**Kick-off: folding camera quadcopter with a crop sensor**

Our customer builds crop-scouting kits for a large farm-machinery manufacturer. Agronomists carry the kit from field to field, survey a crop from the air, then look closely at suspect patches. The manufacturer reopens the price every year. This is a premium tool, but at 20,000 a year the cost has to sit in parts that repeat cheaply and go together quickly, so that we have something to give in those talks.

What it must do:

- Weigh no more than 1,150 g at take-off with everything fitted, and hover for 36 minutes on one charge.
- Run from a 15.4 V pack, because the customer's chargers are built for that. The pack is changed by hand in the field, without tools, within a minute.
- Fold by hand, with propellers and sensor still fitted, into a case pocket of 300 x 200 x 130 mm.
- Record the crop in two separate image bands on a microSD card, looking straight down in fast forward flight. On flat ground the optics stay at least 8 mm clear.
- Carry a steadied camera with a wide and a telephoto view, which looks from straight down to 30 degrees above level and holds the horizon while the aircraft banks 35 degrees.
- See obstacles on all sides, above and below.
- Accept the customer's positioning module on top: an upward USB-C socket on the centreline, and two M3 threads 57 mm apart, 5.5 mm behind the socket.
- Survive a bad landing that puts 50 N upward on any one foot.
- Work in dry, dusty fields from 0 to 40 °C. Flying in rain is not required.

The customer also sells the aircraft without the crop sensor. The sensor and whatever belongs to it must come off with a screwdriver and leave a complete aircraft.

Processes and suppliers are open.

---

**Thirty-six minutes from one pack**

Flight time sets the size of everything, so I start there. At 1,040 g the weight is 10.2 N, or 2.55 N per rotor. The 15.4 V pack means four lithium polymer cells in series. At 5,000 mAh they hold 77 Wh and weigh 4 x 73 = 292 g.

Ideal hover power falls as the propellers grow. Four of 239 mm need about 50 W in theory. I allow 0.04 N m at 5,000 rpm, which is 21 W per shaft and 84 W in all, or about 105 W from the pack at 80 % motor efficiency. Electronics and sensor add about 22 W. 77 Wh over 127 W gives 36 minutes, with nothing in reserve. Propellers of 200 mm would raise the motors' share by a fifth and cost about five minutes.

So the propellers are as large as the layout allows. Front and rear hubs on one side stand 249 mm apart, which leaves 10 mm between the tips. The rotors lean 6 degrees outward. That lifts the inner tips, and the rear ones clear the crop sensor by about 9 mm; upright rotors would skim it.

The motors drive directly: a 20 x 8 mm stator, and a 3 mm shaft in two 3 x 8 x 3 bearings. At 8,000 rpm thrust rises by (8/5)² to 6.5 N per rotor, 2.5 times the hover load, and torque to 0.10 N m against the motor's 0.11 peak. Four controllers at 10 A match the battery plug's 40 A.

**Two arms fold back, two fold under**

Open, the aircraft is about 345 mm wide even without its propellers, so it must fold. If all four arms swung level, front and rear would want the same space beside the body. I let the front arms swing back 111 degrees at shoulder height, and the rear arms turn down and forward through 173 degrees, so they lie upside down below the front arms. The blades hinge on pins and lie back along the arms.

A rear arm needs no lock in flight, since thrust presses it onto its stop. A front arm does. Its hinge leans 11 degrees, so full thrust acts on a 32 mm lever: 0.21 N m. Motor torque adds 0.11 and 1 N of drag at 0.14 m another 0.14, together 0.46 N m. A screw lock would hold, but takes time and can be forgotten. I use a sprung face cam. A bad landing asks more of it than flight: since the hinge leans, 50 N on the foot pushes the arm shut with 50 N x 21.4 mm = 1.07 N m. A spring of 1.6 mm wire would give 165 N in this room and hold only 0.77 N m, so the wire is 1.8 mm thick. Pressed 2 mm at about 143 N/mm, it gives 286 N; on 45-degree flanks at a radius of 4.7 mm that is 1.34 N m without friction, and still 1.12 if the spring is a sixth too weak. At the cam's crest 345 N load the wire to about 1,080 MPa, roughly half its strength, so the spring is wound longer and pressed solid once before it is fitted; otherwise it would settle in use. The price is a stiff fold, about 15 N at the motor. The grooves lie past the stops, so near either stop the cam pulls the arm home.

The front hinge stands inside the shoulder. At the rear the battery fills the body, so the cartridge sits in the arm's own knuckle, on a steel bracket under a small wing. The 50 N landing load acts 116 mm from this hinge on an extension and 126 mm on the bare foot, where it is 6.3 N m. The stop takes it 6.5 mm from the axis: 970 N on 18 mm², or 54 MPa on the glass-filled nylon. The bracket spreads the moment over 15 mm, which pulls about 420 N on a 2.2 mm screw.

**Where the crop sensor can see**

Lenses included, the sensor is 44.5 mm deep. Under a belly 33 mm off the ground it would need legs about 20 mm longer, and it would blind the downward cameras. On top it sees nothing. I hang it behind the tail in a cradle on a belly rail. Two clamp-on extensions bring the rear feet down to the level of the front ones. Without sensor and extensions the aircraft stands on its own feet, about 5 degrees nose up.

The sensor leans 23 degrees, so that it looks straight down when the aircraft flies 23 degrees nose down, with drag at 0.42 of the weight. At lower speed it looks somewhat ahead. Its 125 g also move the centre of mass about 12 mm aft, so the rear rotors work harder.

The price of this place is the battery's way out. The pack slides rearward, so the cradle swings down 50 degrees once a pawl is pressed. The lenses are too near the ground for that, and the user must hold the aircraft up.

**A camera that hangs still**

Three direct-drive motors in series carry the camera head. Roll and tilt axes cross in the head, so the motors mainly fight imbalance: even 100 g held 5 mm off axis needs 0.005 N m against 0.015 rated. Gears would add play where I want none. The plate floats on four silicone dampers. Arm, yoke and head are die-cast aluminium, thin and stiff, with holes drilled afterwards.

Four fisheye cameras look out from the body's corners, two smaller cameras look up and two down.

**Parts that repeat 20,000 times**

That number pays for moulds. The shells are PC-ABS, mostly with 1.2 mm walls, drafted and split so that most need few slides or none; the frame takes one for each flank. Arms, legs, propellers, cradle and rail are 30 % glass-filled nylon for stiffness. The hinge cams and rear brackets are metal injection moulded in 42CrMo4 and hardened, because milling their flanks one by one would cost more at this volume. Shafts, motor bases and bells are turned, since bearing seats must run true. Wound stators, magnet rings, gimbal motors, bearings, cameras, cells, fans, screws and clips are bought.

The propeller hubs are handed: neither kind of lug passes the other seat's notches, so a propeller can't go on the wrong motor.

**Wires, building and repair**

Each arm carries three motor wires, a lamp lead and an aerial. The motor wires run to the drive board under the battery and are soldered there, which saves a plug for each motor but makes changing an arm a workshop job. Their loops let the belly hang 30 mm down for soldering. Films on both sides of the battery bay keep the rear leads off the sliding pack. The main board lies on the deck above, under a finned heat sink and a blower that draws from slots in the nose, through a strip of filter foam.

The order is: frame and nose, arms with motors and hinges, gimbal, bay films, belly with drive board, main board and cooling, top cover, tail housing, rail. Battery, sensor and propellers follow. Once its lead is unplugged, the sensor comes off with its cradle, rail and extensions by screws alone.

**Check against the brief**

- Mass, 1,150 g: not shown yet. I estimate 1,040 g with the present cells and about 1,087 g with the larger ones; to be weighed with those.
- 36 minutes: not met with charge left to land, and to be tested. The sum just reaches it on an empty pack, so a landing reserve would come out of it. To land with a tenth of the charge, the pack needs cells of about 5,800 mAh. They add 47 g, within the 110 g that the mass limit leaves; the aircraft then draws about 134 W, and 36 minutes take 80 of their 89 Wh. At the same length and width they make the stack 5 mm higher. Where bay, decks and shells find that height has still to be worked out before release, and the model has the 5,000 mAh cells and the bay that fits them.
- 15.4 V: met, 4 x 3.85 V.
- Battery change without tools: met, since the pawl and both latches are pressed by hand. Within a minute: to be tested, with the aircraft held off the ground.
- Case pocket, 300 x 200 x 130 mm: met, about 266 x 160 x 110 mm with propellers and sensor.
- Two bands on microSD: to be tested. Two like imagers would record one band twice, so they are ordered as two parts: the left one with a red filter at 650 nm, the right one with a near-infrared filter at 840 nm. Looking straight down: to be tested, and true at one speed only. The customer must tell us the survey speed, and the cradle's lean be set to it.
- Optics 8 mm clear: met, 10 mm at the lowest lens edge.
- Camera: range met; it tilts from 135 degrees down to 100 up and rolls 45 each way, where 90, 30 and 35 are asked. Steadiness: to be tested.
- Obstacle view: to be tested, since rotors and sensor stand in part of it. The blind angles they leave have to be worked out before release.
- Positioning module: met, with the M3 threads 2 x 28.5 = 57 mm apart and 5.5 mm behind the upward socket on the centreline.
- 50 N on a foot: to be tested. The front cam holds 1.34 N m against the 1.07 N m that pushes the arm shut. The front hinge still worries me most. Its shaft stands only 2.6 mm deep in the frame's lower ledge, and 50 N x 121 mm over 15.7 mm presses 385 N there, about 37 MPa, not far below what PC-ABS bears. Before release the shaft needs a deeper seat there, or a metal bush that spreads the load. At the rear, the hold of the bracket's screws in the frame has still to be worked out for 420 N.
- Dust and 0 to 40 °C: to be tested. Cold cells give less charge, so the flight time at 0 °C has to be worked out as well. The motor bearings are shielded, not sealed. Through open nose slots the blower would draw chaff onto the boards, so 3 mm of coarse filter foam lies under them. It stops no fine dust and costs the blower some air, so the heat test must be run with it in place. The blower can also draw air from the open gimbal bay, up through the gap round the pan motor. No foam lies there, so chaff may still come in that way, and the dust test must show how much. If it reaches the boards, that gap needs a soft skirt.
- Sale without the sensor: met. Four screws free the rail and one each extension, and the aircraft stands on its own feet.
- Cost: not costed. Parts, moulds and assembly have to be priced at 20,000 a year before the price talks.

design.py (build123d, millimetres) builds the pieces and their assembly, and ends with product, the parts list, where each made piece names the folder of its shop programs. Its other words: bodies: what moves as one, the first standing still; joins: how the copies of a body hold; joints: a tree, each at 0 in the pose drawn; stops: copies that meet at the end of a range; followers: pushed along until they touch; springs: their two ends; cables: drawn only; order: each copy with the way it comes from, and how far; show: about six seconds of the product at work; limbs: a latch, tab or flap that bends as part of its piece; yearly: how many are made in a year; spec: the ratings, loads, sizes and flows of such a product; drives: what moves each axis; tools: tool points with their payload; balances: it walks, flies, swims or balances. Part 1 of 4:

FILE: design.py
"""Folding camera quadcopter with a crop sensor on its tail. x points to the nose, y to the left, z up from the floor."""
import math
from bisect import bisect
from functools import cache
from itertools import accumulate

from build123d import *


ADD, CUT, KEEP = Mode.ADD, Mode.SUBTRACT, Mode.INTERSECT
LEFT, RIGHT = SIDES = (1, -1)
UP, DOWN = (0, 0, 1), (0, 0, -1)
WALL, SEAM, DRAFT, LEAST = 1.2, 0.1, 1, 0.6  # walls of the shells, their usual and least draft
TAP, TAP_PILOT, TAP_CLEAR, TAP_WELL, BOSS = 1.7, 1.35, 1.9, 3.6, 4  # thread-forming screws and their bosses

# Body: x, crown, then (y, z) of the top crease, the widest line, the flank's top and foot, and the belly's edge
BODY = [
    (-41, 98.5, 20, 96.5, 28, 89, 26.7, 79, 27, 39.5, 20.5, 33),
    (-18, 100, 21.5, 98, 29, 88.4, 26.7, 79, 27, 39.5, 20.5, 33),
    (10, 102, 22.5, 99.5, 29.5, 85, 26.7, 79, 27, 39.5, 20.5, 33),
    (44, 103.5, 23.5, 101, 31, 82.9, 26.7, 78, 27, 39.5, 20.5, 33),
    (56, 104, 24.5, 101.5, 33, 82.7, 27, 77.5, 27, 39.5, 20.5, 31),
    (73, 104.5, 35.5, 101, 38.5, 82.1, 27.5, 75.5, 27, 39.5, 20, 31),
    (84, 104.5, 36, 101.5, 39, 82.5, 28, 75.5, 27.3, 39.5, 19, 33),
    (104, 104, 36, 101.5, 39, 83.9, 31, 77, 30.5, 39.5, 20, 34),
    (122, 102, 35.5, 100.5, 39, 86.1, 35, 80.5, 30, 39.5, 20, 34),
    (128, 101, 35, 100, 38, 87, 34.5, 81, 29, 39.5, 19, 34),
    (134, 99.5, 30.5, 99, 32.5, 88, 30, 81.5, 25, 39.5, 16, 34),
    (141, 97.5, 21.5, 97.5, 24.5, 88.5, 21, 82.5, 18, 39.5, 11, 34),
    (145, 95, 15.5, 94.5, 18, 89, 16, 84, 13, 39.5, 8, 34),
    (146.5, 93, 8, 92.5, 11, 89, 9, 85, 8, 39.5, 5, 34),
]
BODY_BLENDS = (14, 2.5, 2, 2, 2.5, 3)
MOUTH = [(75, 25), (102, 72), (108, 79), (122, 81.3), (150, 85.5)]  # side line of the gimbal's bay and the nose's underside
TOP_SEAM = [(-18, 87.5), (50, 83.4), (122, 87)]  # an arc
TAIL_SEAM = [(-7, 107), (-18, 87.5), (-34, 73)]
LATCH_NOTCH = [(-39, 67), (-58, 65)]
BELLY_SEAM, TAIL_END, NOSE_SEAM = 40.3, -55, 122
TONGUE = [(NOSE_SEAM - 2, 34.5), (125, 34.5), (138.5, 18), (139.4, 5)]  # the top cover where it runs on over the nose
DECK, NOSE_DECK, BULKHEAD, BAY_Y = 79, 82, 80, 25.8  # undersides of the decks, front and side of the battery bay
SIDE_VENTS, LOW_VENTS, LOW_RAMP = (-8.5, 1.5), (-12.5, -6.5), (4, 0.45)  # the ramp into the front low vent: long, deep
CHIN_SEAM, GROOVE, LEDGE_HOLE = 51.5, (0.4, 0.3), (-8.5, 0.2, 1.2)  # a seam's width and depth; the hole in a front hinge's ledge, about the hinge
SCOOP, SCOOP_AT, SHOULDER_LEAN = (7, 3.2, 0.35), (5.5, 25.8, 92.5), 27  # the ramp into the front side vent: long, half width, deep
MESH_AT, MESH, MESH_HOLES = (-1.6, 23.3, 93.6), (19, 1.3, 7.2, 0.2, 59), (1, 1.3)  # long, flange, screen, thick, bend; diameter, pitch
FLANK_STEP, FLANK_DIMPLE = [(-9, 78.4), (-0.5, 77.8), (1.6, 79), (9, 78.7), (9, 79.2), (1.2, 79.9), (-0.9, 78.9), (-9, 79.5)], (35.5, 28.5, 80.6)
NOSE_SLOT = (120.5, 19, 13)  # x, half width, openings
PORT, MOUNT_HOLES = (80.5, 0, 107.3), (75, 28.5, 101)
CAP_PEGS, PEG_D, PEG_BEAD, CAP_TRAVEL = 6.6, 1.8, 2.6, 5  # the port cap's snap peg and tether
NOSE_EYE, TAIL_EYE, UP_EYE = (133.6, 30, 90.5), (-43, 25.4, 89.7), (-26.7, 20.5, 95)
EYE_D, SMALL_EYE_D = 15, 8.5
EYE_BARREL, SMALL_BARREL = (7, 6), (5.8, 5)  # diameter, and across the two flats that key a camera
BEACON, BEACON_D = (-36, 0, 95), 11.5
COVER_SCREWS, COVER_FOOT, SPIGOT_H = [(14, 22), (86.5, 22.5)], 87, 0.8  # the covers are located on their bosses
BELLY_SCREWS = [(-47, 26.3), (76.5, 18)]
TAIL_SCREW, NOSE_SCREW, TAB = (-31, 28.9, 83.5), (NOSE_SEAM, 12, 89), 1.5
BELLY_Z, BELLY_EYES, RANGER_X = 33, (-35, 6.5), -45
CABLE_HOLE, FLEX_SLOT = (70.5, 78, 13), (-13, -1.5, 23, 25.3)  # in the deck
# A film on each side of the battery's bay shuts the leads into a duct of their own; forks in the belly hold the motors' wires under the pack
LINER, LINER_R, LINER_Y, LINER_T = [(-48.6, 40.6), (1.3, 40.6), (1.3, 78.7), (-19.7, 78.7), (-19.7, 63.8), (-48.6, 63.8)], 1, 23, 0.5
LINER_LANDS, GUIDE_RIBS = [(-48.8, -45.4, 65.3, BELLY_SEAM), (-19.7, -18.2, DECK + 0.5, 56), (-0.5, 2.5, DECK + 0.5, 49.5)], (1.5, 56)  # x, x, top, foot
BATTERY_RAILS, WIRE_FORKS, FORK = [(-41.7, -38), (-30, 11), (17, 60)], {"front": 56, "rear": -26.5}, (15.5, 16.7, 39.7)  # a fork's post: y, y, top
PAYLOAD_AT, PAYLOAD_SOCKET = (-45.4, -11.4), (8, 4, 4.5)  # the crop sensor plugs into the belly, behind the downward cameras' view

# Tail housing: x, crown, then (y, z) of the top crease, the widest line and the skirt
TAIL = [
    (-6, 100.7, 22, 98.5, 29, 87.5, 28.3, 70),
    (-20, 99.3, 23.5, 98, 29.3, 87.5, 28.3, 70),
    (-34, 96.3, 26, 97, 30.3, 88, 28.3, 70),
    (-42, 95.5, 22, 96, 27, 87, 27, 70),
    (-47, 95, 18, 94.5, 23.5, 86, 24.5, 70),
    (-50, 92.5, 15, 91.5, 20, 84, 22.5, 70),
    (-52, 86, 12, 85, 16, 80, 19, 70),
    (-53, 81, 8, 80, 11, 76, 14, 70),
]
TAIL_FOOT = [(-38, 77), (-50, 81.2), (-70, 81.2)]
DOOR_Y, DOOR_FRONT, DOOR_SILL, DOOR_BARB, DOOR_POCKET = 13, -47.6, 82.3, -48.9, 88.5  # sill, barbs and pockets
DOOR_EYE, DOOR_TRAVEL, TETHER = (-46.4, -6, 90.2), 8, (2, 1, 3.6)  # the tether's width, thickness and head
GRILLE = (-28, -15, 7, 3.2)  # from x, to x, slots, pitch

# Rotors, about the motor's seat on the arm
FRONT_HUB, FRONT_CANT = (123, 161.5, 72), (-6, -1, 0)
REAR_HUB, REAR_CANT = (-123.5, 128, 65.5), (-6, 3, 0)
HUB_TOP, BELL_TOP, CAN_TOP, CAN_FOOT, BASE_H = 28.5, 18, 13.5, 3.5, 3
BELL_D, CAN_BORE, BASE_D = 24, 22.6, 23.5
STATOR_D, STATOR_H, STATOR_BORE, STATOR_Z = 20, 8, 10, 4.5
SHAFT_D, BEARING_D, BEARING_W, BEARINGS_Z = 3, 8, 3, (0, 9.5)
BEARING_GRIP, GLUE_PLAY = 0.01, 0.04  # a pressed seat is this much under its ring, a bonded one this much over
MOTOR_PCD, MOTOR_SCREWS = 15, (0, 120, 240)
BELL_GROOVES, BELL_VENTS, BELL_VENT_R, BELL_VENT_D = (14.4, 16.1), (55, 125, 235, 305), 8.7, 3.2
SEAT_TOP, SEAT_ROOF, SEAT_SCREW_R = 20.7, 19.7, 7
BAR_W, BLADE_PIN_R, BLADE_PIN_D, BLADE_EYE = 7.6, 9, 2.8, 3.2  # a blade has 0.3 of end play between the bars
LOW_BAR, TOP_BAR, HUB_RING = (21.3, 23), (26.5, HUB_TOP), (5.6, 0.4)
BLADE_Z = LOW_BAR[1] + BLADE_EYE / 2
RIVET_HEAD, RIVET_TAIL, RIVET_BORE, RIVET_WASHER = 4.2, 2.1, 1.4, (4.5, 2.2, 0.3)
LUGS = {1: (5, 2.8), -1: (5.7, 1.9)}  # reach and width by the rotor's sense: neither passes the other's notches
LUG_T, BAYONET, BAYONET_LOCK, PROPELLER_SPRING = 1.1, 48, 0.4, (5, 0.45, 3.8, 5.6, 3)
SHAFT_COLLAR, SHIM = (4.15, 0.5), (4.5, SHAFT_D + 0.05, 0.2)  # the collar is 0.05 over the spring's bore, and keeps it on
# Blade, from its pin: x, leading y, trailing y, leading z, trailing z, thickness
BLADE = [
    (1.5, 3, -3, 0, 0, 2.6), (5, 3.4, -3.7, 0.1, -0.2, 2.5), (9, 4.8, -7.3, 0.7, -1.5, 2.2), (14, 7.5, -12.5, 1.8, -4.3, 2),
    (22, 11.5, -14, 3.4, -4.8, 1.8), (40, 11, -12.5, 3.8, -3.2, 1.5), (70, 9.5, -9, 4.3, -0.4, 1.2),
    (95, 7.5, -6, 4.5, 1.7, 1.15), (105, 5, -5, 4.3, 2.5, 1.1), (110.5, 1.5, -4.5, 3.8, 2.9, 1),
]
BLADE_SWING = (-111.5, 134.3)  # from straight out, till the blade meets the seat and the hub
PARKED = {"front": 20, "rear": 0}  # the folded blades lie this far off their arm's line
BLADE_WASHER, WASHER_POCKET = (5.5, 3, 1), 0.5  # felt, squeezed 0.2, holds a parked blade, yet lets it fly out straight
BLADE_NOSE, BLADE_LAND = 0.8, 0.3  # the round leading edge and the trailing edge
BLADE_LEAST, BLADE_TAIL = 0.92, 0.8  # a section stays this thick, so that it fills, till this far from its trailing edge
# name: front or rear, side, sense (1 anticlockwise), the hub's bearing from x, the two blades' lag
ROTORS = {
    "front left": ("front", LEFT, -1, -20, (0, 0)),
    "front right": ("front", RIGHT, 1, 45, (-5, -6)),
    "rear left": ("rear", LEFT, 1, 42, (4, -4)),
    "rear right": ("rear", RIGHT, -1, 0, (-7, 26)),
}

# Arms, about the motor's seat, x outward
FRONT_PIVOT, FRONT_LEAN, FRONT_FOLD = (74, 31, 70), 11, 111
REAR_PIVOT, REAR_BEARING, REAR_FOLD = (-35, 31.5, 50), 70.5, 173
POD_D, POD_FLOOR, STRIP = 25.4, 1.6, 1.8
POD_DEPTH, ARM_SLOPE = {"front": 8, "rear": 9.8}, {"front": 7.3, "rear": 6}
ARM_ROWS = {  # x, half width, height over the parting
    "front": [(-9, 7.5, 10.4), (-14, 5.3, 10), (-22, 4.3, 9.8), (-70, 4.7, 11), (-112, 5.2, 12.6), (-137, 5.2, 11)],
    "rear": [(-9, 7.5, 11.6), (-14, 5.6, 11.2), (-22, 4.7, 10.6), (-70, 5.1, 11), (-106, 5.6, 11.6), (-124, 5.8, 12)],
}
STRIP_END = {"front": -124, "rear": -110}
ROOT_D, ROOT_H, ROOT_OFFSET, ROOT_PLAY = 12, 10.6, 2, 0.2
KNUCKLE = [(0.3, 8.2, 10), (5.5, 8.2, 10), (10.4, 7.5, 9), (13.9, 6.2, 7), (15.9, 4.2, 4.5)]  # along the hinge, radius, reach to the rear
LEG = [(0, 0, POD_D), (2.5, 0.3, 22.7), (6, 1.1, 16.5), (9.5, -0.4, 13.2), (22, -5.3, 11.2), (37.2, -11.3, 9.2)]  # depth, x, diameter
LEG_ROOM = [(-1.6, 0.35, 19.5), (0, 0, 18.8), (2.5, -0.1, 16.8), (6, 0.5, 12.4), (9.5, -0.4, 10.4), (22, -5.3, 8.6), (32, -9.2, 7.2)]
LEG_LEAN, FOOT_DEPTH, FOOT_TIP = 21.5, 3.6, -15.2
LEG_SCREW_Y, LEG_FLANGE, LEG_BOSS = 9.2, 1.6, 4.4  # two screws hold a leg or foot
CHANNEL_FROM, CABLE_WAY = {"front": 15.3, "rear": 7.6}, 2.2  # from the root; half the cables' way through a front root
LAMP_W, LAMP_H, LAMP_T = 5, 9, 2
LAMP_AT = {"front": (11.3, -13.6, 118), "rear": (13, -7.2, 90)}  # x, z, tilt from the rotor's axis
WING, WING_TOP = [(-14, 26), (-35, 42.5), (-47.5, 37.5), (TAIL_END - 0.3, 23.7)], [(-14, 25), (-33, 26), (-42, 26), (-50, 23)]
WING_Z, WING_BLEND = (58.5, 63.5, 70.5), 1.5
HAUNCH = [(BELLY_Z, (-44.5, 29), (-52, 21)), (BELLY_SEAM, (-45.5, 32.5), (-54, 23.7)), (45, (-46, 34.5), (-54.8, 23.7)), (59, (-46.3, 36), (TAIL_END, 23.7))]
BAY_MOUTH = 22.7
EXTENSION = [(3, -142, -31), (-14.5, -142, -31), (-15.5, -106, -46), (-23, -106, -54), (-28, -106, -48), (-33, -106, -36), (-43, -106, -33)]  # z, bearings of its edges
STRAP_BEARING, CLAMP_Z, SOLE_TOP = 90, -15.6, -34.6

# Hinge cartridge, about the cam face of its plate
PLATE_T, SPIGOT_D, SPIGOT_L, PLATE_PLAY, EAR_END = 1.5, 6.5, 2, 0.05, 1.8
PLATE_D, PLATE_EAR, HINGE_SCREW_R = {"front": 9.4, "rear": 8.8}, {"front": 2.5, "rear": 1.9}, {"front": 6.6, "rear": 5.8}  # the ears' flanks key a plate in its pocket
HINGE_D, HINGE_PLAY, CAM_H, CAM_GAP = 4, 0.03, 3, 0.1
CAM_D, CAM_RISE, CAM_FLANK, RIDGE_W = {"front": 9.4, "rear": 7.4}, {"front": 1, "rear": 0.85}, {"front": 45, "rear": 40}, {"front": 2.8, "rear": 2.6}
KEY_D, KEY_L, KEY_GRIP, KEY_PLAY, KEY_SLOT, KEY_BEARING = 1.5, 6.8, 0.02, 0.04, 2.25, {"front": 90, "rear": 0}  # a needle roller, DIN 5402: the cam can turn 0.3 degrees on it
HINGE_OVER = {"front": 6, "rear": (180 - REAR_FOLD) / 2}  # the cam's grooves lie this far past the stops, so that it presses the arm onto them
CAM_LIFT = {end: round(CAM_D[end] / 2 * math.radians(over) * math.tan(math.radians(CAM_FLANK[end])), 2) for end, over in HINGE_OVER.items()}
# Outside, wire, fitted, free, active coils; the ends are ground. At the cam's crest 0.8 (front) and 1.4 (rear) are left before solid.
# Full thrust presses a rear arm onto its stop; with the motor's torque and 1 N of drag it pulls a front arm shut with 0.5 N m.
# 50 N on its foot push it shut with 1.07 N m. There the cam holds 1.34 N m on the stop under 286 N without any friction, 1.12 with a spring
# a sixth too weak, and 1.7 with the grease's 0.1. This spring is wound longer and pressed solid once, down to the free length given here
HINGE_SPRING = {"front": (9, 1.8, 8.4, 10.4, 2), "rear": (6.8, 0.9, 5.6, 7.7, 2)}
COLLAR, COLLAR_AT, HINGE_END = {"front": 2.5, "rear": 1}, {"front": ROOT_H / 2 + 0.1, "rear": -1}, {"front": 13.5, "rear": 5.3}
CROSS_PIN_D, CROSS_HOLE = 1.5, {"front": 5.4, "rear": 2.65}  # from the collar; a coiled pin leaves no play
WASHER_Z = {end: CAM_LIFT[end] + CAM_H + spring[2] for end, spring in HINGE_SPRING.items()}
# The spring's seat: outside, bore, thickness. At the rear it is a bush, on which the knuckle's outer end runs
WASHER, STUB_D = {"front": (9, 4.3, 0.8), "rear": (7.7, 3, 1)}, {"front": HINGE_D, "rear": 3}
SMALL_CLIP, LARGE_CLIP, CLIP_T = (2.3, 6), (3.2, 7), 0.6  # groove and outside, DIN 6799
HINGE_CLIP, CLIP_GROOVE = {"front": LARGE_CLIP, "rear": SMALL_CLIP}, SMALL_CLIP[0]

# Rear hinge bracket, about the hinge: x outward, z up. It carries the shaft and both stops, so that the frame takes the arm's moment over 15 mm:
# full thrust pulls 60 N on the front screw, and 50 N on the leg 390 N
POST_W, BRACKET_EARS, BRACKET_ROOF, BRACKET_WEDGE, BRACKET_RIB = 7.2, (4, 6.2), (8.5, 10.8), 8, 2.8
ROOF_OUTLINE, STOP_FROM = [(0.1, 9.8), (3.1, 9.8), (4.8, 4.8)], 4.7
BRACKET_SCREW, BRACKET_EAR_R, LARGE_TAP, LARGE_PILOT, LARGE_CLEAR = (-2.4, 6), 2.3, 2.2, 1.75, 2.4

# Gimbal
TILT_AT, PAN_X = (131, 0, 49.5), 111
HEAD = (-19, -11, 18, 20, 20.5)  # back, joint, front, half width, half height
WIDE_LENS, TELE_LENS, BEZEL = (1, -6), (5, 11.5), (1.1, 0.35)
WIDE_PANE, TELE_PANE = [(15, 3.6), (-10, 3.6), (-16, -9), (-11.5, -16.5), (11.5, -16.5), (15, -11.5)], [(15, 16.6), (-5, 16.6), (-9, 6), (15, 6)]
GIMBAL_MOTOR_D, GIMBAL_MOTOR_H, GIMBAL_PCD, GIMBAL_PILOT, GIMBAL_BORE = 20, 7, 12, 6, 4
CHEEK_Y, CHEEK_D, YOKE_BACK, ARM_T = 31, 21, -31.5, 2
YOKE_Y, YOKE_MILLED, YOKE_CUTTER = HEAD[3] + GIMBAL_MOTOR_H, 14, 6
ROLL_X = TILT_AT[0] + YOKE_BACK - GIMBAL_MOTOR_H
PAN_TOP, GIMBAL_PLATE_T = 87, 1.5  # the pan arm sways 2 under the deck, and the plate 2 behind the nose's screws
DAMPERS, DAMPER_NECK, DAMPER_WAIST = [(86, 10), (116.5, 21)], 3.4, 2.9
IDLER_D, IDLER_PLAY, IDLER_BEARING, IDLER_SPIGOT = 5, 0.03, (8, 2.5), 16
# The cameras' loom slants through the yoke's right cheek, and turns under the cap into the idler pin's flared mouth
LOOM_D, LOOM_BEND, LOOM_X, LOOM_SLANT, LOOM_BUSH = 1.6, 4.9, -8.9, 45, (3.2, 2.4, ARM_T)
IDLER_HEAD, IDLER_FLARE, IDLER_BUSH_L, HUB_BEVEL = 6.6, 0.9, 3.5, 2.4
HEAD_SCREWS = [(15, 15.5), (-15, 15.5), (15.7, -10), (-15.7, -10)]
WIDE_MODULE, TELE_MODULE = (15, (24, 22), 24), (8, (14, 11), 24)  # lens, housing, depth; a Four Thirds imager is 17.3 x 13

# Battery
PACK, PACK_WALL = (-42, 64, 21.8, 41.5, 78.6), 1  # from x, to x, half width, bottom, top
PACK_MIDDLE = (PACK[3] + PACK[4]) / 2
PACK_RIB_X, CORNER_RIB, RIB_TONGUE = 59.7, (-39.9, 18.9), 1.2  # the lid's ribs stand beyond the cells' ends
SIDE_PAD, STRAP_T = (80, 5.5, 1.2), 0.3  # two pads centre the cells in the tray
CELL, CELL_PAD, TAB_ROOM = (96, 39.4, 8), (80, 30, 3.5), 1.7  # the soft pad leaves the cells 3.1 to swell, a tenth
PACK_PARTITION, PACK_NOSE = (56.9, 58.3, -16, 16), 1.6  # the straps pass beside the partition; the nose's chamfer finds the bay
PACK_CAP = [(40.6, -53.6), (50, -55.4), (62, -56), (72, -54.8), (81, -52.3)]  # z, x of the rear face
LATCH_Z, LATCH_X, LATCH_TRAVEL, CATCH_X, CATCH_PLAY, LATCH_SEAT = 72.5, -45.5, 1.2, -29, 0.35, 5.5
LATCH_SPRING, LATCH_STEM = (4, 0.45, 2 * LATCH_SEAT, 15, 9), (4.4, 22.6)  # the stem's diameter and y at the key
LATCH_GUIDES, GUIDE_PLAY = (6.6, 16), 0.06
LATCH_KEY, THUMB_REST = [(-49, 68.9), (-41.3, 70.4), (-41.3, 74.8), (-49, 77.2)], (-46.8, 0.45)  # a key is dished ahead of this x, so deep
CAP_SEAM = [(-52.4, 66), (-49.6, 80.2)]  # between the cap's face and its wings
BUTTON, KEY_FACE, KEY_FLANGE, LIGHTS = (-11, 61.5, 10.5, 8.5), -55.9, -53.25, (17, 11.5, 6, 0.5)
KEY_BASE, KEY_RIM, KEY_WEB = 2.2, 0.8, 0.5  # the key's rim stands this far past the window; the web between them gives under 2 N
KEY_PLUNGER, KEY_SWITCH = 3.5, 2.3  # the soldered switch's height and 0.2 of play
PACK_BOARD, PACK_SCREWS = (-49.7, 19.5, 44, 68), [(16, 49), (-16, 49)]  # x, half width, bottom, top
PLUG, PLUG_BLADES = (9, 45.5), (-7.5, -4.5, -1.5, 1.5, 4.5, 7.5)  # half width, height and places of the battery's blades
PLUG_X, BLADE_TIP = PACK[1] + 0.8, PACK[1] - 4.5  # the battery can go 0.8 past its latched place

# Crop sensor, about the middle of its top face
SENSOR_AT, SENSOR_TILT = (-98, 0, 54.8), 23
SENSOR = (41, 59, 23, 44.5)  # long, wide, the box's depth, depth with the lenses
MID_PLATE, MID_WEB, LEAD_SLOT = (-8.8, -13), -11.5, (13.9, 17.1, 4)
SENSOR_SCREWS = [(-10.7, 26.3), (10.7, 26.3), (-10.7, -26.3), (10.7, -26.3), (-17.6, 0)]
SENSOR_HOLES, LENS_Y, LENS_D = [(-15.5, 23.8), (15.5, 23.8)], 12.5, 19
HOLDER_L, LOCK_RING, LENS_THREAD = 7.6, (15, 12, 1.5), (-25.6, -18)  # M12 x 0.5; a ring locks the focused lens against its holder
SENSOR_GRILLE, GRILLE_T = (-13, 15, 21.3, 11), 2.5  # from x, to x, half width, slots
FAN_SCREWS, SENSOR_BOARD_Z, SENSOR_BOARD_SCREWS = [(11, 10), (-9, -10)], -15.8, [(13, -18), (-12, 18)]
CARD_Y, CARD_W, CARD_ROOM = 15.4, 11, (4.8, 23, 0.3)  # a microSD card, and the relief over its socket
CRADLE_TABS, CRADLE_TAB_Z, CRADLE_WAIST, CRADLE_SLOT = (-12, 15.5), -18.5, -25.7, (-7.8, -4.8, -27.9, -26.3)
CRADLE_PIVOT, CRADLE_SWING, CRADLE_LUG, CRADLE_SECTOR = (-61.5, 23, 35), 50, 3.7, (25, 270)  # the cradle swings down to free the battery
PAWL_ROOT, PAWL_Y, PAWL_T, PAWL_SWING = -41.5, (23.6, 27.4, 31), 1.5, 5.5  # its arm's edges and its finger tab
RAIL_SCREWS, RAIL_T, RAIL_HEEL, RAIL_LIP = [(-42, 16), (23, 17.3)], 2.4, 4.2, [(21.3, 32.9), (22.4, 32), (24.6, 34.8), (23.7, 35.5)]

# Boards: from x, to x, half width, underside
BOARD_T = 1
MAIN_BOARD, MAIN_SCREWS = (-46, 70, 18.5, 83.5), [(-14, 15), (57, 15)]
DRIVE_BOARD, DRIVE_SCREWS = (-30, 73, 14.8, 37.8), [(-25, 0), (54, 0)]
BRIDGE_X, PHASE_PITCH, PHASE_Y, WIRE_D = {"front": 38.8, "rear": -9.4}, 8.2, 1.6, 1.2  # the holes for a motor's three wires, and their diameter
SATELLITE_BOARD, SATELLITE_SCREWS = (74, 113, 17, 95.5), [(77.5, 13.5), (109.5, 13.5)]
SINK_Z, SINK_FINS, PROCESSOR_X, BLOWER_X, INERTIAL_X = 87.7, (-10, 22, 11, 95), 8, 39, -25  # the sink clears the plugs by 0.3
RADIO_X, RADIO, AERIAL_X, AERIAL_Y = 32, (16, 16, 2.4), 44.5, (8.1, -8.1, 2.7, -2.7)
PROCESSOR, THERMAL_PAD, PAD_SQUEEZE = (15, 15, 1.3), (14, 14, 1), 0.2
PATCH_X = 96
BLOWER_SCREWS = [(BLOWER_X + 12, 12), (BLOWER_X - 12, -12)]


# Sketches and places


def on(z=0, x=0, y=0):
    return Plane((x, y, z))


def side_view(y=0):
    """Sketches of (x, z) that grow toward -y."""
    return Plane((0, y, 0), x_dir=(1, 0, 0), z_dir=(0, -1, 0))


def end_view(x=0):
    """Sketches of (y, z) that grow toward +x."""
    return Plane((x, 0, 0), x_dir=(0, 1, 0), z_dir=(1, 0, 0))


def flip(v, side):
    x, y, z = v
    return Vector(x, y * side, z)


def sided(plane, side):
    return Plane(flip(plane.origin, side), x_dir=flip(plane.x_dir, side), z_dir=flip(plane.z_dir, side))


def pairs(points):
    return [(x, y * side) for x, y in points for side in SIDES]


def both(half):
    """A whole outline from its left half."""
    return [*half, *((p[0], -p[1], *p[2:]) for p in half[::-1] if p[1])]


def twin(part):
    return [part, part.mirror(Plane.XZ)]


def twins(parts):
    return [one for part in parts for one in twin(part)]


def handed(part, side):
    return part if side == LEFT else part.mirror(Plane.XZ)


def polar(r, angle):
    return r * math.cos(math.radians(angle)), r * math.sin(math.radians(angle))


def tan(angle):
    return math.tan(math.radians(angle))


def shape(points, plane=Plane.XY, r=0):
    """A face from its corners (u, v) or (u, v, radius)."""
    if sum(a[0] * b[1] - b[0] * a[1] for a, b in zip(points, points[1:] + points[:1])) < 0:
        points = points[::-1]
    corners, ends, edges = [Vector(p[0], p[1]) for p in points], [], []
    for k, here in enumerate(corners):
        back, ahead = ((corners[i % len(corners)] - here).normalized() for i in (k - 1, k + 1))
        radius, half = (points[k][2] if len(points[k]) > 2 else r), math.radians(back.get_angle(ahead) / 2)
        run = radius / math.tan(half) if half < 1.56 else 0
        ends.append((here + back * run, here + ahead * run))
        if run:
            edges.append(Edge.make_three_point_arc(ends[-1][0], here + (back + ahead).normalized() * (radius / math.sin(half) - radius), ends[-1][1]))
    edges += [Edge.make_line(a[1], b[0]) for a, b in zip(ends, ends[1:] + ends[:1]) if (a[1] - b[0]).length > 1e-6]
    face = Face(Wire(edges))
    return plane * (face if face.normal_at().Z > 0 else -face)


def oblong(u0, u1, v0, v1, plane=Plane.XY, r=0):
    (u0, u1), (v0, v1) = sorted((u0, u1)), sorted((v0, v1))
    return shape(corners(u0, u1, v0, v1), plane, r)


def disc(d, at=(0, 0, 0), way=UP):
    return Face(Wire.make_circle(d / 2, Plane(at, z_dir=way)))


def post(d, at, height, way=UP, draft=0):
    """A round boss, pin or hole that narrows by its draft."""
    plane = Plane(at, z_dir=way)
    return Solid.make_cone(d / 2, d / 2 - height * tan(draft), height, plane) if draft else Solid.make_cylinder(d / 2, height, plane)


def pilot(at, depth, way=UP):
    """The cored hole for a thread-forming screw."""
    return post(TAP_PILOT + 0.05, at, depth, way, LEAST)


def block(x0, x1, y0, y1, z0, z1):
    return Solid.make_box(abs(x1 - x0), abs(y1 - y0), abs(z1 - z0), Plane((min(x0, x1), min(y0, y1), min(z0, z1))))


def slab(plane, low, high, size=400):
    """All that lies between two heights over a plane."""
    return plane * block(-size, size, -size, size, low, high)


def prism(face, height, draft=0):
    """A sketch drawn out along its normal, narrowing by its draft."""
    return Solid.extrude_taper(face, face.normal_at() * height, draft) if draft else Solid.extrude(face, face.normal_at() * height)


def ruled(*faces):
    return Solid.make_loft([face.outer_wire() for face in faces], ruled=True)


def tapered(points, plane, height, draft=LEAST, r=0):
    """An outline drawn out along its plane's normal between two sections, the far one smaller by the draft."""
    turn_of = sum(a[0] * b[1] - b[0] * a[1] for a, b in zip(points, points[1:] + points[:1]))
    return ruled(shape(points, plane, r), shape(inset(points, math.copysign(1, turn_of) * abs(height) * tan(draft)), plane.offset(height), r))


def corners(u0, u1, v0, v1):
    return [(u0, v0), (u1, v0), (u1, v1), (u0, v1)]


def barrel(sizes, depth, play=0):
    """A camera's barrel with its two flats, or the hole for it, from z = 0 downward."""
    d, flats = sizes
    return post(d + 2 * play, (0, 0, 0), depth, DOWN) & block(-flats / 2 - play, flats / 2 + play, -d, d, -depth, 0)


def under(z=0):
    """Sketches of (x, -y) that grow downward."""
    return Plane((0, 0, z), x_dir=(1, 0, 0), z_dir=DOWN)


def across(points, half=60):
    """A side outline (x, z), run right across the body."""
    return Solid.extrude(shape(points, side_view(half)), (0, -2 * half, 0))


def turn(profile):
    """A profile (radius, z) for revolve."""
    return shape(profile, side_view())


def inset(points, d):
    """An anticlockwise outline, d smaller all round."""
    corners, out = [Vector(*p) for p in points], []
    for k, here in enumerate(corners):
        a, b = (here - corners[k - 1]).normalized(), (corners[(k + 1) % len(corners)] - here).normalized()
        moved = here + Vector(-a.Y - b.Y, a.X + b.X) * (d / (1 + a.dot(b)))
        out.append((moved.X, moved.Y))
    return out


def blended(points, blends, plane):
    """A loft's section: straight sides whose corners blend over the given lengths."""
    corners, ends, edges = [plane.from_local_coords(p) for p in points], [], []
    for k, (here, blend) in enumerate(zip(corners, blends)):
        ends.append([here + (to := corners[i % len(corners)] - here) * min(blend / to.length, 0.62 if blend > 8 else 0.34) for i in (k - 1, k + 1)])
    for k, here in enumerate(corners):
        edges += [Edge.make_bezier(ends[k][0], here, ends[k][1])] if blends[k] else []
        edges.append(Edge.make_line(ends[k][1], ends[(k + 1) % len(corners)][0]))
    return Wire(edges)


def even(rows, count):
    """Rows at even steps, on curves that pass through the given ones and never overshoot them."""
    steps = [math.hypot(b[0] - a[0], max(abs(v - u) for u, v in zip(a[1:], b[1:]))) for a, b in zip(rows, rows[1:])]
    rates = [[(v - u) / h for u, v in zip(a, b)] for a, b, h in zip(rows, rows[1:], steps)]
    slopes = [rates[0], *([2 * p * q / (p + q) if p * q > 0 else 0 for p, q in zip(a, b)] for a, b in zip(rates, rates[1:])), rates[-1]]
    run, out = [0, *accumulate(steps)], []
    for s in (run[-1] * i / (count - 1) for i in range(count)):
        k = min(bisect(run, s), len(steps)) - 1
        t, h = (s - run[k]) / steps[k], steps[k]
        out.append([(1 + 2 * t) * (1 - t) ** 2 * a + t * (1 - t) ** 2 * h * p + t * t * (3 - 2 * t) * b + t * t * (t - 1) * h * q
                    for a, b, p, q in zip(rows[k], rows[k + 1], slopes[k], slopes[k + 1])])
    return out


def hull_section(row, blends, wall):
    x, crown, *rest = row
    half = list(zip(rest[::2], rest[1::2]))
    points = [(0, crown + 0.3 * (crown - half[0][1])), *((-y, z) for y, z in half), *half[::-1]]
    return blended(inset(points, wall), [*blends, *blends[:0:-1]], end_view(x))


def seat(end):
    """The left motor's seat: z along the rotor, x outward along the arm."""
    hub, cant = (FRONT_HUB, FRONT_CANT) if end == "front" else (REAR_HUB, REAR_CANT)
    axis = Plane(Rot(*cant)).z_dir
    origin = Vector(hub) - axis * HUB_TOP
    root = Vector(FRONT_PIVOT) + Vector(ROOT_OFFSET, 0, 0) if end == "front" else Vector(REAR_PIVOT) + rear_axis() * 9
    return Plane(origin, x_dir=axis.cross(origin - root).cross(axis), z_dir=axis)


def rear_axis():
    """The left rear hinge's axis, square to its rotor."""
    return Vector(*polar(1, REAR_BEARING + 90)).cross(Plane(Rot(*REAR_CANT)).z_dir).normalized()


def hinge(end):
    """The left hinge: z along its axis."""
    if end == "front":
        return Plane(Pos(FRONT_PIVOT) * Rot(0, FRONT_LEAN, 0))
    return Plane(REAR_PIVOT, x_dir=Plane(Rot(*REAR_CANT)).z_dir, z_dir=rear_axis())


def cartridge(end):
    """The cam face of the left hinge's plate."""
    return hinge(end).offset(COLLAR_AT[end] + COLLAR[end] + SPIGOT_L + PLATE_T)


def bracket_plane():
    """The left rear hinge's bracket: x along the hinge, z up, midway between the open and the folded stop."""
    askew = Plane(hinge("rear").location * Rot(0, 0, HINGE_OVER["rear"]))
    return Plane(askew.origin, x_dir=askew.z_dir, z_dir=askew.x_dir)


def rotor(name):
    """A propeller's place: x along its hub."""
    end, side, _, bearing, _ = ROTORS[name]
    base = sided(seat(end), side)
    return Plane(base.origin, x_dir=base.z_dir.cross(Vector(*polar(1, bearing))).cross(base.z_dir), z_dir=base.z_dir)


def lamp(end):
    """The lamp's seat on a pod, z outward."""
    x, z, tilt = LAMP_AT[end]
    return Plane(Pos(x, 0, z) * Rot(0, tilt, 0))


def within(plane, frame):
    return Plane(frame.location.inverse() * plane.location)


def eye(at, side=LEFT):
    """A corner camera's seat: it looks out along the diagonal."""
    return sided(Plane(at, x_dir=UP, z_dir=(math.copysign(1, at[0]), 1, 0)), side)


SENSOR_PLANE = Plane(Pos(SENSOR_AT) * Rot(0, -SENSOR_TILT, 0))


# The skin, from which the shells are cut


@cache
def skin(wall=0):
    """The body's outside, or the room that lies wall inside it."""
    rows = [(r[0] - wall * min(max(r[0] - NOSE_SEAM, 0) / 20, 1) + wall * 0.5 * (50 < r[0] < 80) - wall * (r is BODY[0]), *r[1:]) for r in BODY]
    return Solid.make_loft([hull_section(row, BODY_BLENDS, wall) for row in even(rows, 40)])


def under_nose(lift=0):
    line = [(x - lift * (z < 79), z + lift * (z >= 79)) for x, z in MOUTH]
    return across([*line, (160, line[-1][1]), (160, MOUTH[0][1])])


def below_seam(lift=0):
    """All under the top cover's lower edge."""
    (a, b, c), view = [(x, z + lift) for x, z in TOP_SEAM], side_view(70)
    arc = Edge.make_three_point_arc(a, b, c)
    rim = Wire([arc, *Wire.make_polygon([c, (190, c[1]), (190, 0), (-90, 0), (-90, a[1]), a], close=False).edges()])
    return Solid.extrude(view * Face(rim), (0, -140, 0))


def behind_tail_seam(gap):
    return across([*((x + gap, z) for x, z in TAIL_SEAM), *((x + gap, z - gap) for x, z in LATCH_NOTCH), (-70, 65), (-70, 107)])


def tongue(gap):
    return Solid.extrude(shape(inset(both(TONGUE)[::-1], -gap), on(95.5 - gap), 0), (0, 0, 15))


@cache
def tail_skin(wall=0):
    rows = [(x + wall * min(max(-20 - x, 0) / 25, 1.1), crown, min(y1, y3 - 3) if wall else y1, z1, min(y2, y3 - 0.5) if wall else y2, z2, y3, z3 - 2 * wall)
            for x, crown, y1, z1, y2, z2, y3, z3 in TAIL]
    return Solid.make_loft([hull_section(row, (14, 3, 4, 0), wall) for row in even(rows, 18)])


def parting(end):
    """The underside of an arm's shell, where strip and leg close it."""
    return Plane(Pos(0, 0, -POD_DEPTH[end]) * Rot(0, ARM_SLOPE[end], 0))


def arm_section(end, x, half, height, wall):
    low, lean = -POD_DEPTH[end] - x * tan(ARM_SLOPE[end]), (height + 2) * tan(1.5)
    left = [(half - lean, low + height - 2.2), (half, low - 3 - 2 * wall)]
    points = [(half - 2.6, low + height), (2.6 - half, low + height), *((-y, z) for y, z in left), *left[::-1]]
    return blended(inset(points, wall), (0.8, 0.8, 0.8, 0, 0, 0.8), end_view(x))


@cache
def shank(end, wall=0):
    """An arm between root and pod; with a wall, the channel inside it."""
    return Solid.make_loft([arm_section(end, *row, wall) for row in even(ARM_ROWS[end], 24)])


def leg(rows):
    """A front leg, lofted through circles under the pod."""
    return Solid.make_loft([Wire.make_circle(d / 2, parting("front").offset(-depth)).translate((x + depth * tan(ARM_SLOPE["front"]), 0, 0))
                            for depth, x, d in even(rows, 18)])


def haunch(wall=0):
    """The body's rear end, which carries the rear hinges."""
    faces = [shape(inset(both([(-18, 18 if z == BELLY_Z else 24), corner, tip]), 1.3 * wall), on(z + wall * (z == BELLY_Z)), 1.5) for z, corner, tip in HAUNCH]
    return ruled(*faces).cut(*twin(hinge("rear") * block(-30, 30, -30, 30, -1.2 * wall, 30)))


def nose_facets(depth=0):
    return twin(eye(NOSE_EYE) * block(-15, 15, -15, 15, -depth, 12))


def tail_outline(gap=0):
    """All that lies over and behind the tail housing's seam."""
    return across([*((x - gap, z) for x, z in TAIL_SEAM), *((x, z + gap) for x, z in TAIL_FOOT), (-70, 107)])


def blade_lines(row):
    """A blade's section: the points of its middle line, and the half thickness at each."""
    x, y0, y1, z0, z1, thick = row
    camber = 0.035 * max(y0 - y1 - 8, 0)
    profile = (0.1, 0.62), (0.3, 1), (0.55, 0.8), (1 - BLADE_TAIL / (y0 - y1), 0)
    stations = [(0, BLADE_NOSE), *((t, BLADE_LEAST + (thick - BLADE_LEAST) * full) for t, full in profile), (1, BLADE_LAND)]
    return [(Vector(x, y0 + (y1 - y0) * t, z0 + (z1 - z0) * t + 4 * camber * t * (1 - t)), deep / 2) for t, deep in stations]


def blade_section(row):
    upper, lower = ([p + Vector(0, 0, way * half) for p, half in blade_lines(row)] for way in (1, -1))
    (first, _), (second, _) = blade_lines(row)[:2]
    faces = [edge for side in (upper, lower) for edge in (Edge.make_spline(side[:-1], parameters=[0, 0.1, 0.3, 0.55, 0.9]), Edge.make_line(*side[-2:]))]
    return Wire([*faces, Edge.make_line(upper[-1], lower[-1]),
                 Edge.make_three_point_arc(lower[0], first + (first - second).normalized() * 0.35 * BLADE_NOSE, upper[0])])


def head_section(x, wall=0, shrink=0):
    """The camera head across its lenses: square shoulders, cut corners below."""
    y, z = HEAD[3] - shrink, HEAD[4] - shrink
    return blended(inset([(y, z), (-y, z), (-y, 9 - z), (6 - y, -z), (y - 6, -z), (y, 9 - z)], wall), (5, 5, 3, 3, 3, 3), end_view(x))


# Airframe


def bay():
    """The rooms under the decks: battery bay and gimbal bay."""
    half = [(-60, BAY_MOUTH), (-43, BAY_MOUTH), (-38.5, BAY_Y), (64.5, BAY_Y), (64.5, 23.6), (BULKHEAD, 23.6)]
    gimbal = [(BULKHEAD + WALL, 24), (85, 26), (104, 29.2), (112, 31), (130, 31)]
    low = BELLY_SEAM - 1
    return [prism(shape(both(half), on(low)), DECK - low, LEAST), prism(oblong(60, BULKHEAD - 0.1, -25.7, 25.7, on(low)), 22, LEAST),
            prism(shape(both(gimbal), on(low)), NOSE_DECK - low, LEAST)]


def loft_space(wall=WALL):
    """The room over the decks."""
    return skin(wall) & across([(-70, DECK + WALL), (BULKHEAD, DECK + WALL), (BULKHEAD + 0.1, NOSE_DECK + WALL), (130, NOSE_DECK + WALL), (130, 110), (-70, 110)])


def hinge_wells():
    """Reached from above: the well in which the left front hinge stands, and the cores beside it."""
    floor = cartridge("front").offset(-0.2)
    top = Plane(floor.origin + Vector(0, 0, 12), x_dir=floor.x_dir, z_dir=floor.z_dir)
    return [ruled(oblong(-9, 9, -5.5, 5.1, floor, 2.5), oblong(-9.2, 9.2, -5.7, 5.3, top, 2.5)),
            ruled(shape([(84.4, 27.6), (90.5, 28.4), (87.5, 34), (84.4, 34.2)], on(75.5), 0.8), shape([(84, 27.3), (104, 30.3), (98, 33.2), (84, 35.6)], on(84), 0.8)),
            post(2.2, (83.6, 28, DECK + 2), 16, DOWN, LEAST)]


def plate_pad():
    """Level with the well's floor, it carries the front hinge's plate over its whole length."""
    outline = [(-10.2, -4.3), (-5, -6.2), (3, -6.2), (3, 4.2), (-8, 4), (-10.2, 2.6)]
    return Solid.extrude(shape(outline, cartridge("front").offset(-0.2)), (0, 0, -3))


def plate_pocket():
    """The front plate's ears lie between its flanks, which take the detent's torque off the screws."""
    floor, reach, half = cartridge("front").offset(-PLATE_T), HINGE_SCREW_R["front"] + EAR_END + 0.4, PLATE_EAR["front"] + PLATE_PLAY
    return [Solid.extrude(face, (0, 0, PLATE_T + 0.2)) for face in (oblong(-reach, reach, -half, half, floor, 1), floor * disc(PLATE_D["front"] + 0.7))]


def frame_holes():
    """Holes (mouth, way, diameter, depth) that lie off the mould's directions and are drilled."""
    front, rear, ceiling = hinge("front"), bracket_plane(), cartridge("front").offset(-PLATE_T)
    holes = [(ceiling.origin, -front.z_dir, SPIGOT_D + 0.1, 7), (front.offset(-ROOT_H / 2 - ROOT_PLAY).origin, -front.z_dir, HINGE_D, 4.5),
             (front.from_local_coords((*LEDGE_HOLE[:2], -8)), front.z_dir, LEDGE_HOLE[2], 3.5),
             *((ceiling.from_local_coords((way * HINGE_SCREW_R["front"], 0)), -front.z_dir, TAP_PILOT, 5.5) for way in SIDES),
             *((rear.from_local_coords((x, y, BRACKET_EARS[1])), rear.z_dir, LARGE_PILOT, 8.7) for x, y in pairs([BRACKET_SCREW]))]
    return [(flip(at, side), flip(way, side), d, depth) for at, way, d, depth in holes for side in SIDES]


def drilled(holes):
    """The drills' shapes, points included."""
    return [Plane(at, z_dir=way) * Solid.revolve(turn([(0, -1), (d / 2, -1), (d / 2, depth - 0.3 * d), (0, depth)]), 360, Axis.Z) for at, way, d, depth in holes]


def hinge_gap(way):
    """The lower (-1) or upper (1) face of the slot for a front arm's root; it opens outward by its draft."""
    return Plane(hinge("front").location * Pos(0, 0, way * (ROOT_H / 2 + ROOT_PLAY)) * Rot(way * 0.6, 0, 0))

def front_mount():
    """Ledge, fairing and stop round the left front hinge."""
    low, high, ledge = hinge_gap(-1), hinge_gap(1), [(-21, -5.5), (1, 8), (7.5, 7), (10, -5.5)]
    flank = seat("front").location * Pos(0, -ARM_ROWS["front"][-1][1], 5.5) * Rot(-1.6, 0, 0)  # of the open arm, with its draft
    stop = prism(shape([(4, -6), (8, 4.5), (10.5, 4.5), (14, -6)], low.offset(-0.5)), ROOT_H + 1.6)
    return [ruled(shape(ledge, low, 1), shape([(x, y - 0.3) for x, y in ledge], low.offset(-2.4), 1),
                  shape([(-15, -7.5), (1, -5), (6.5, -5), (9, -7.5)], low.offset(-14))),
            ruled(shape([(-13, -7), (-7, 4.5), (3, 8), (13, 6), (19, -7)], high, 2), shape([(-20, -4), (-8, 5.6), (3, 8), (13, 8), (27, -2)], high.offset(6), 2),
                  shape([(-20, -6), (-8, 1), (3, 4), (13, 4), (27, -4)], high.offset(13), 2)),
            stop - flank * block(-160, 0, 0, 30, -15, 35)]


def front_pocket():
    """Room for the arm's root and its cable, and the core under the ledge."""
    front = hinge("front")
    room = shape([(-11.5, 3), (-11, -6.4), (6.1, -6.4, 6), (6.5, 0)], front.offset(-8))
    return [prism(room, 16) & slab(hinge_gap(-1), 0, 20) & slab(hinge_gap(1), -20, 0), front * prism(oblong(-10.5, -6, -1, 4, side_view(-5), 1), 5, DRAFT),
            front * prism(shape([(-12, -8), (4, -8), (4, -13), (-9, -11.5)], side_view(8), 0.8), 11.2, 2)]


def wing():
    return ruled(*(shape([*outline, (TAIL_END + 5, 20), (-14, 20)], on(z), 1.5) for outline, z in zip((WING, WING, WING_TOP), WING_Z)))


def blended_wing():
    """The same, with its upright edge rounded into its top."""
    (low, crease, top), reach = WING_Z, WING[1][1] - WING_TOP[1][1]
    rows = [(low - 5, 0), (crease - WING_BLEND, 0), (crease + WING_BLEND * (top - crease) / reach, WING_BLEND), (top, reach)]
    outlines = [([(x + (u - x) * gone / reach, y + (v - y) * gone / reach) for (x, y), (u, v) in zip(WING, WING_TOP)], z) for z, gone in even(rows, 26)]
    return Solid.make_loft([shape([*outline, (TAIL_END + 5, 20), (-14, 20)], on(z), 1.5).outer_wire() for outline, z in outlines]) - slab(on(low), -9, 0)


def under_wing(wall):
    """All that lies a wall's thickness under the wing's top."""
    return ((wing() - behind_tail_seam(0)) + block(-60, -14, 20, 45, BELLY_Z, WING_Z[0] + 3.5)).translate((0, 0, -wall))


def bracket_seat():
    """The bosses for the rear bracket's screws, and two ribs under the wing that back its stops."""
    rear, top, (x, y), inner, outer = bracket_plane(), BRACKET_ROOF[1], BRACKET_SCREW, POST_W / 2 - 0.8, ROOF_OUTLINE[0][1] + 0.3
    plan = prism(shape(inset([*WING, (TAIL_END + 5, 20), (-14, 20)], 0.2), on(BELLY_SEAM), 1.3), 30)
    rib = [(x, inner), (0.1, inner), (0.1, outer - BRACKET_RIB), (5.2, outer - BRACKET_RIB), (5.2, outer), (x, outer)]
    pads = [Solid.extrude(shape([(u, way * v) for u, v in rib], rear.offset(top)), (0, 0, 10)) & under_wing(0.8) & plan for way in SIDES]
    return [*pads, *(rear * boss for boss in twin(tapered(corners(x - 0.5, 0, inner + 0.1, y + 3.3), on(top + 0.1), BRACKET_EARS[1] - top - 0.1, 5)))]


def bracket_pocket():
    """Open below: the bracket goes up into it and wedges in its roof, and the arm's leads pass round its post as the arm folds."""
    wide = BRACKET_SCREW[1] + BRACKET_EAR_R + 0.2
    way_in = ruled(oblong(-5.8, 1, -wide, wide, on(BRACKET_EARS[1])), oblong(-5.8, 1, -wide - 1.6, wide + 0.1, on(-12)))
    return [bracket_plane() * room for room in (way_in, *bracket_wedges(PLATE_PLAY))]


def wing_cores():
    """The hollows in a wing, outside and inside the rear hinge's wall."""
    outer = [(-18.6, 27.5), (-35.2, 40.8), (-46.3, 36.6), (-46.3, 35.7), (-23.7, 27.7)]
    inner = [(-52, 21), (-52, 23.6), (-45, 31.1), (-43, 31.9), (-42.4, 29.5), (-23, 22.7), (-23, 21)]
    return [prism(shape(outline, on(z)), WING_Z[2] - z, LEAST) & under_wing(1.7) for outline, z in ((outer, WING_Z[0]), (inner, BELLY_SEAM - 1))]


def flank_marks():
    """The vents and the ramp into them, the stepped line under the top seam and the dimple beside it."""
    (long, deep), edge = LOW_RAMP, LOW_VENTS[1] + 3
    ramp = ruled(shape([(edge, 42.6), (edge + long + 1, 42.3), (edge + long + 2.4, 51.2), (edge + 1, 50.9)], side_view(27.1), 0.3),
                 shape([(edge, 43.3), (edge + 0.7, 43.3), (edge + 1.7, 50.2), (edge + 1, 50.2)], side_view(26.95 - deep), 0.3))
    vents = [tapered([(x, 43), (x + 3.8, 43), (x + 4.8, 50.5), (x + 1, 50.5)], side_view(28), 3, 2, 0.8) for x in LOW_VENTS]
    dimple = tapered(corners(-3.2, 3.2, -2.2, 2.2), Plane(FLANK_DIMPLE, x_dir=(1, 0, 0), z_dir=(0, -0.79, 0.62)).offset(-0.7), 1, 45, 1)
    return [*vents, ramp, prism(shape(FLANK_STEP, side_view(28)), 1.55), dimple]


def liner_y(z):
    """The lands on which a liner is taped have the bay's draft."""
    return LINER_Y + (DECK - z) * tan(LEAST)


def deck_bosses():
    """What stands on the decks and hangs from them."""
    _, y, z = NOSE_SCREW
    fork = [(y - 3, NOSE_DECK + 1), (y + 3, NOSE_DECK + 1), (y + 2.8, z + 2), (y + 1, z + 2), (y + 0.9, z - 1), (y - 0.9, z - 1), (y - 1, z + 2), (y - 2.8, z + 2)]
    (x0, y0), (x1, y1) = BELLY_SCREWS
    return [tapered(corners(TAIL_SCREW[0] - 3, TAIL_SCREW[0] + 3, 22, 26.6), on(DECK), TAIL_SCREW[2] + 2.5 - DECK),
            prism(shape(fork, end_view(NOSE_SEAM - 3)), 4) & tapered(corners(NOSE_SEAM - TAB - 0.06, NOSE_SEAM, 0, 20), on(NOSE_DECK + 1), 10),
            *(tapered(corners(x, x + 1.5, PACK[2] + 0.1, 26.3), on(DECK + 0.5), -30) for x in GUIDE_RIBS),
            *(tapered(corners(u0, u1, liner_y(top), 26.3), on(top), foot - top) for u0, u1, top, foot in LINER_LANDS),
            tapered(corners(CATCH_X - CATCH_PLAY - 1.9, CATCH_X - CATCH_PLAY, 24.1, 26.2), on(DECK + 0.5), LATCH_Z - 4.5 - DECK),
            *(post(BOSS + 0.2, (u, v, DECK + 1), MAIN_BOARD[3] - DECK - 1, draft=DRAFT) for u, v in MAIN_SCREWS),
            *(post(6.1, (u, v, deck(u) + 1), COVER_FOOT + SPIGOT_H - deck(u) - 1, draft=DRAFT) for u, v in COVER_SCREWS),
            tapered([(x0 + 2.1, y0 - 1.7), (x0 + 2.1, y0 + 1.7), (x0 + 0.8, y0 + 5.2), (x0 - 4.4, y0 - 0.6), (x0 - 1.5, y0 - 2.3)], on(WING_Z[2] - 5),
                    BELLY_SEAM + 5 - WING_Z[2], r=1),
            tapered([(x1 - 2.7, y1 - 2.7), (BULKHEAD + 0.9, y1 - 2.7), (BULKHEAD + 0.9, y1 + 2.7), (x1 - 2.7, y1 + 2.7)], on(DECK + 0.5), BELLY_SEAM - DECK - 0.5, r=1)]


def deck(x):
    return DECK if x < BULKHEAD else NOSE_DECK


def cover_wells():
    return [post(TAP_WELL + 0.1, (x, y, deck(x)), COVER_FOOT - 1.5 - deck(x), draft=LEAST) for x, y in COVER_SCREWS]


def deck_holes():
    """Pilots and wells for screws, and holes for the dampers, and a slot for the rear leads and the belly's flex, on the left."""
    return [pilot(TAIL_SCREW, 7.2, (0, -1, 0)), *(pilot((x, y, MAIN_BOARD[3]), 4.6, DOWN) for x, y in MAIN_SCREWS),
            *cover_wells(), *(post(TAP_CLEAR, (x, y, deck(x)), 9) for x, y in COVER_SCREWS), *(post(BOSS + 0.1, (x, y, COVER_FOOT), 2) for x, y in COVER_SCREWS),
            post(TAP_WELL + 0.1, (*BELLY_SCREWS[1], BELLY_SEAM), SPIGOT_H + 0.1),
            *(pilot((x, y, BELLY_SEAM), deep) for (x, y), deep in zip(BELLY_SCREWS, (23.5, 5.5))), post(3.4, (*BELLY_SCREWS[1], DECK + WALL), 30, DOWN, LEAST),
            *(post(DAMPER_NECK, (x, y, NOSE_DECK - 1), 4) for x, y in DAMPERS), prism(oblong(*FLEX_SLOT, on(DECK - 0.5), 1.1), WALL + 0.8)]


def deck_openings():
    """For the cables that come up, and for the pan motor."""
    return [prism(oblong(*CABLE_HOLE[:2], -CABLE_HOLE[2], CABLE_HOLE[2], on(DECK - 1), 2), 4), prism(oblong(PAN_X - 11.4, 135, -11.3, 11.3, on(NOSE_DECK - 1), 8), 2.2)]


@cache
def moulded_frame():
    with BuildPart() as frame:
        add(skin())
        add([haunch(), *twins([blended_wing(), *front_mount()])])
        # Its share of the skin, hollowed from above and below
        add(below_seam(), mode=KEEP)
        add([under_nose(), behind_tail_seam(0), block(NOSE_SEAM, 160, -50, 50, 20, 110), block(-70, 160, -50, 50, 20, BELLY_SEAM)], mode=CUT)
        add([loft_space(), *bay()], mode=CUT)
        add(twins([*hinge_wells(), *front_pocket(), *flank_marks(), *wing_cores()]), mode=CUT)
        # The deck's tail, the hinges' seats, bosses, guides and catches
        add([prism(oblong(PACK[0] + 0.5, -19, -22.5, 22.5, on(DECK)), WALL), *twins([*bracket_seat(), plate_pad(), *deck_bosses()])])
        lead_in = across([(PACK[0] + 0.5, DECK), (PACK[0] + 2, DECK), (PACK[0] + 0.5, DECK + 0.5)], 22.5)
        add([*twins([*deck_holes(), *bracket_pocket(), *plate_pocket()]), *deck_openings(), lead_in], mode=CUT)
    return frame.part


def make_frame():
    with BuildPart() as frame:
        add(moulded_frame())
        add(drilled(frame_holes()), mode=CUT)
    return frame.part


def make_liner():
    with BuildPart() as liner:
        extrude(shape([(x, z - DECK) for x, z in LINER], r=LINER_R), amount=LINER_T)
    return liner.part


def port_room():
    return prism(oblong(PORT[0] - 9.3, PORT[0] + 9.3, -5.4, 5.4, on(101.5), 2), PORT[2] - WALL - 101.5, 12)


def mount_holes():
    x, y, z = MOUNT_HOLES
    return twins([post(4.03, (x, y, z), 4.6, DOWN, LEAST), post(5.4, (x, y, z), 4, draft=-2)])


def nose_slot(grow, z, height):
    x, half, _ = NOSE_SLOT
    return tapered(inset(both([(x + 3.3, 0), (x + 2, half), (x - 2.8, half + 0.6), (x - 2, 0)]), -grow), on(z), height, -2, 1.2 + grow)


def cover_vents():
    """The intake's openings, and the two vents on each shoulder."""
    x, half, count = NOSE_SLOT
    slots = [(k - (count - 1) / 2) * 2 * half / count for k in range(count)]
    return [*(tapered(corners(x - 1.6 - abs(v) / 25, x + 2.4 - abs(v) / 16, v - 0.8, v + 0.8), on(98.5), 2, -2) for v in slots),
            *twins(tapered([(u, 23.4), (u + 5.2, 23.4), (u + 3.2, 27.2), (u - 2, 27.2)], on(86), 16, -1, 0.8) for u in SIDE_VENTS),
            *twins(tapered([(u - 1.2, 25.6), (u + 3.9, 25.6), (u + 2.2, 29), (u - 3, 29)], on(88.1 - 0.13 * u), 8, -1) for u in SIDE_VENTS)]


def scoop():
    (long, half, deep), out = SCOOP, Vector(0, *polar(1, SHOULDER_LEAN))
    floor = Plane(Vector(SCOOP_AT) - out * deep, x_dir=Vector(long, 0, 0) + out * deep, z_dir=out * long - Vector(deep, 0, 0))
    return tapered([(-1.6, -half), (long - 0.8, -half), (long + 0.8, half), (0, half)], floor, 1, -66, 0.8)


def make_top_cover():
    with BuildPart() as cover:
        add(skin())
        extrude(oblong(PORT[0] - 11.5, PORT[0] + 11.5, -9, 9, on(103), 5), amount=PORT[2] - 103, taper=28)
        add([below_seam(SEAM), behind_tail_seam(SEAM), block(NOSE_SEAM - SEAM, 160, -50, 50, 70, 110) - tongue(0)], mode=CUT)
        add([skin(WALL), port_room()], mode=CUT)
        # Bosses for the screws, the accessory inserts and the satellite board; pads under the intake and behind the vents
        bosses = [*(post(BOSS + 0.4, (u, v, COVER_FOOT + 20), 20, DOWN, LEAST) for u, v in pairs(COVER_SCREWS)),
                  *(post(BOSS + 0.3, (u, v, 106), 106 - SATELLITE_BOARD[3] - BOARD_T, DOWN, LEAST) for u, v in pairs(SATELLITE_SCREWS)),
                  *(post(7, (u, v, 105), 9.3, DOWN, DRAFT) for u, v in pairs([MOUNT_HOLES[:2]])), nose_slot(1.1, 99, 4),
                  *twins(tapered(corners(u - 1, u + 6.2, 22, 23.7), on(93.6), 8, -LEAST) for u in SIDE_VENTS)]
        add(Compound(bosses) & skin(WALL / 2))
        add([*(pilot((u, v, COVER_FOOT), 5.5) for u, v in pairs(COVER_SCREWS)), *(pilot((u, v, SATELLITE_BOARD[3] + BOARD_T), 4.6) for u, v in pairs(SATELLITE_SCREWS)),
             *mount_holes(), nose_slot(0, 100.2, 4), *cover_vents(), prism(oblong(PORT[0] - 4.7, PORT[0] + 4.7, -1.9, 1.9, on(104), 1.5), 5),
             *(post(PEG_D + 0.1, (PORT[0] + way * CAP_PEGS, 0, 104), 5) for way in SIDES)], mode=CUT)
        add(twin(scoop()), mode=CUT)
    return cover.part
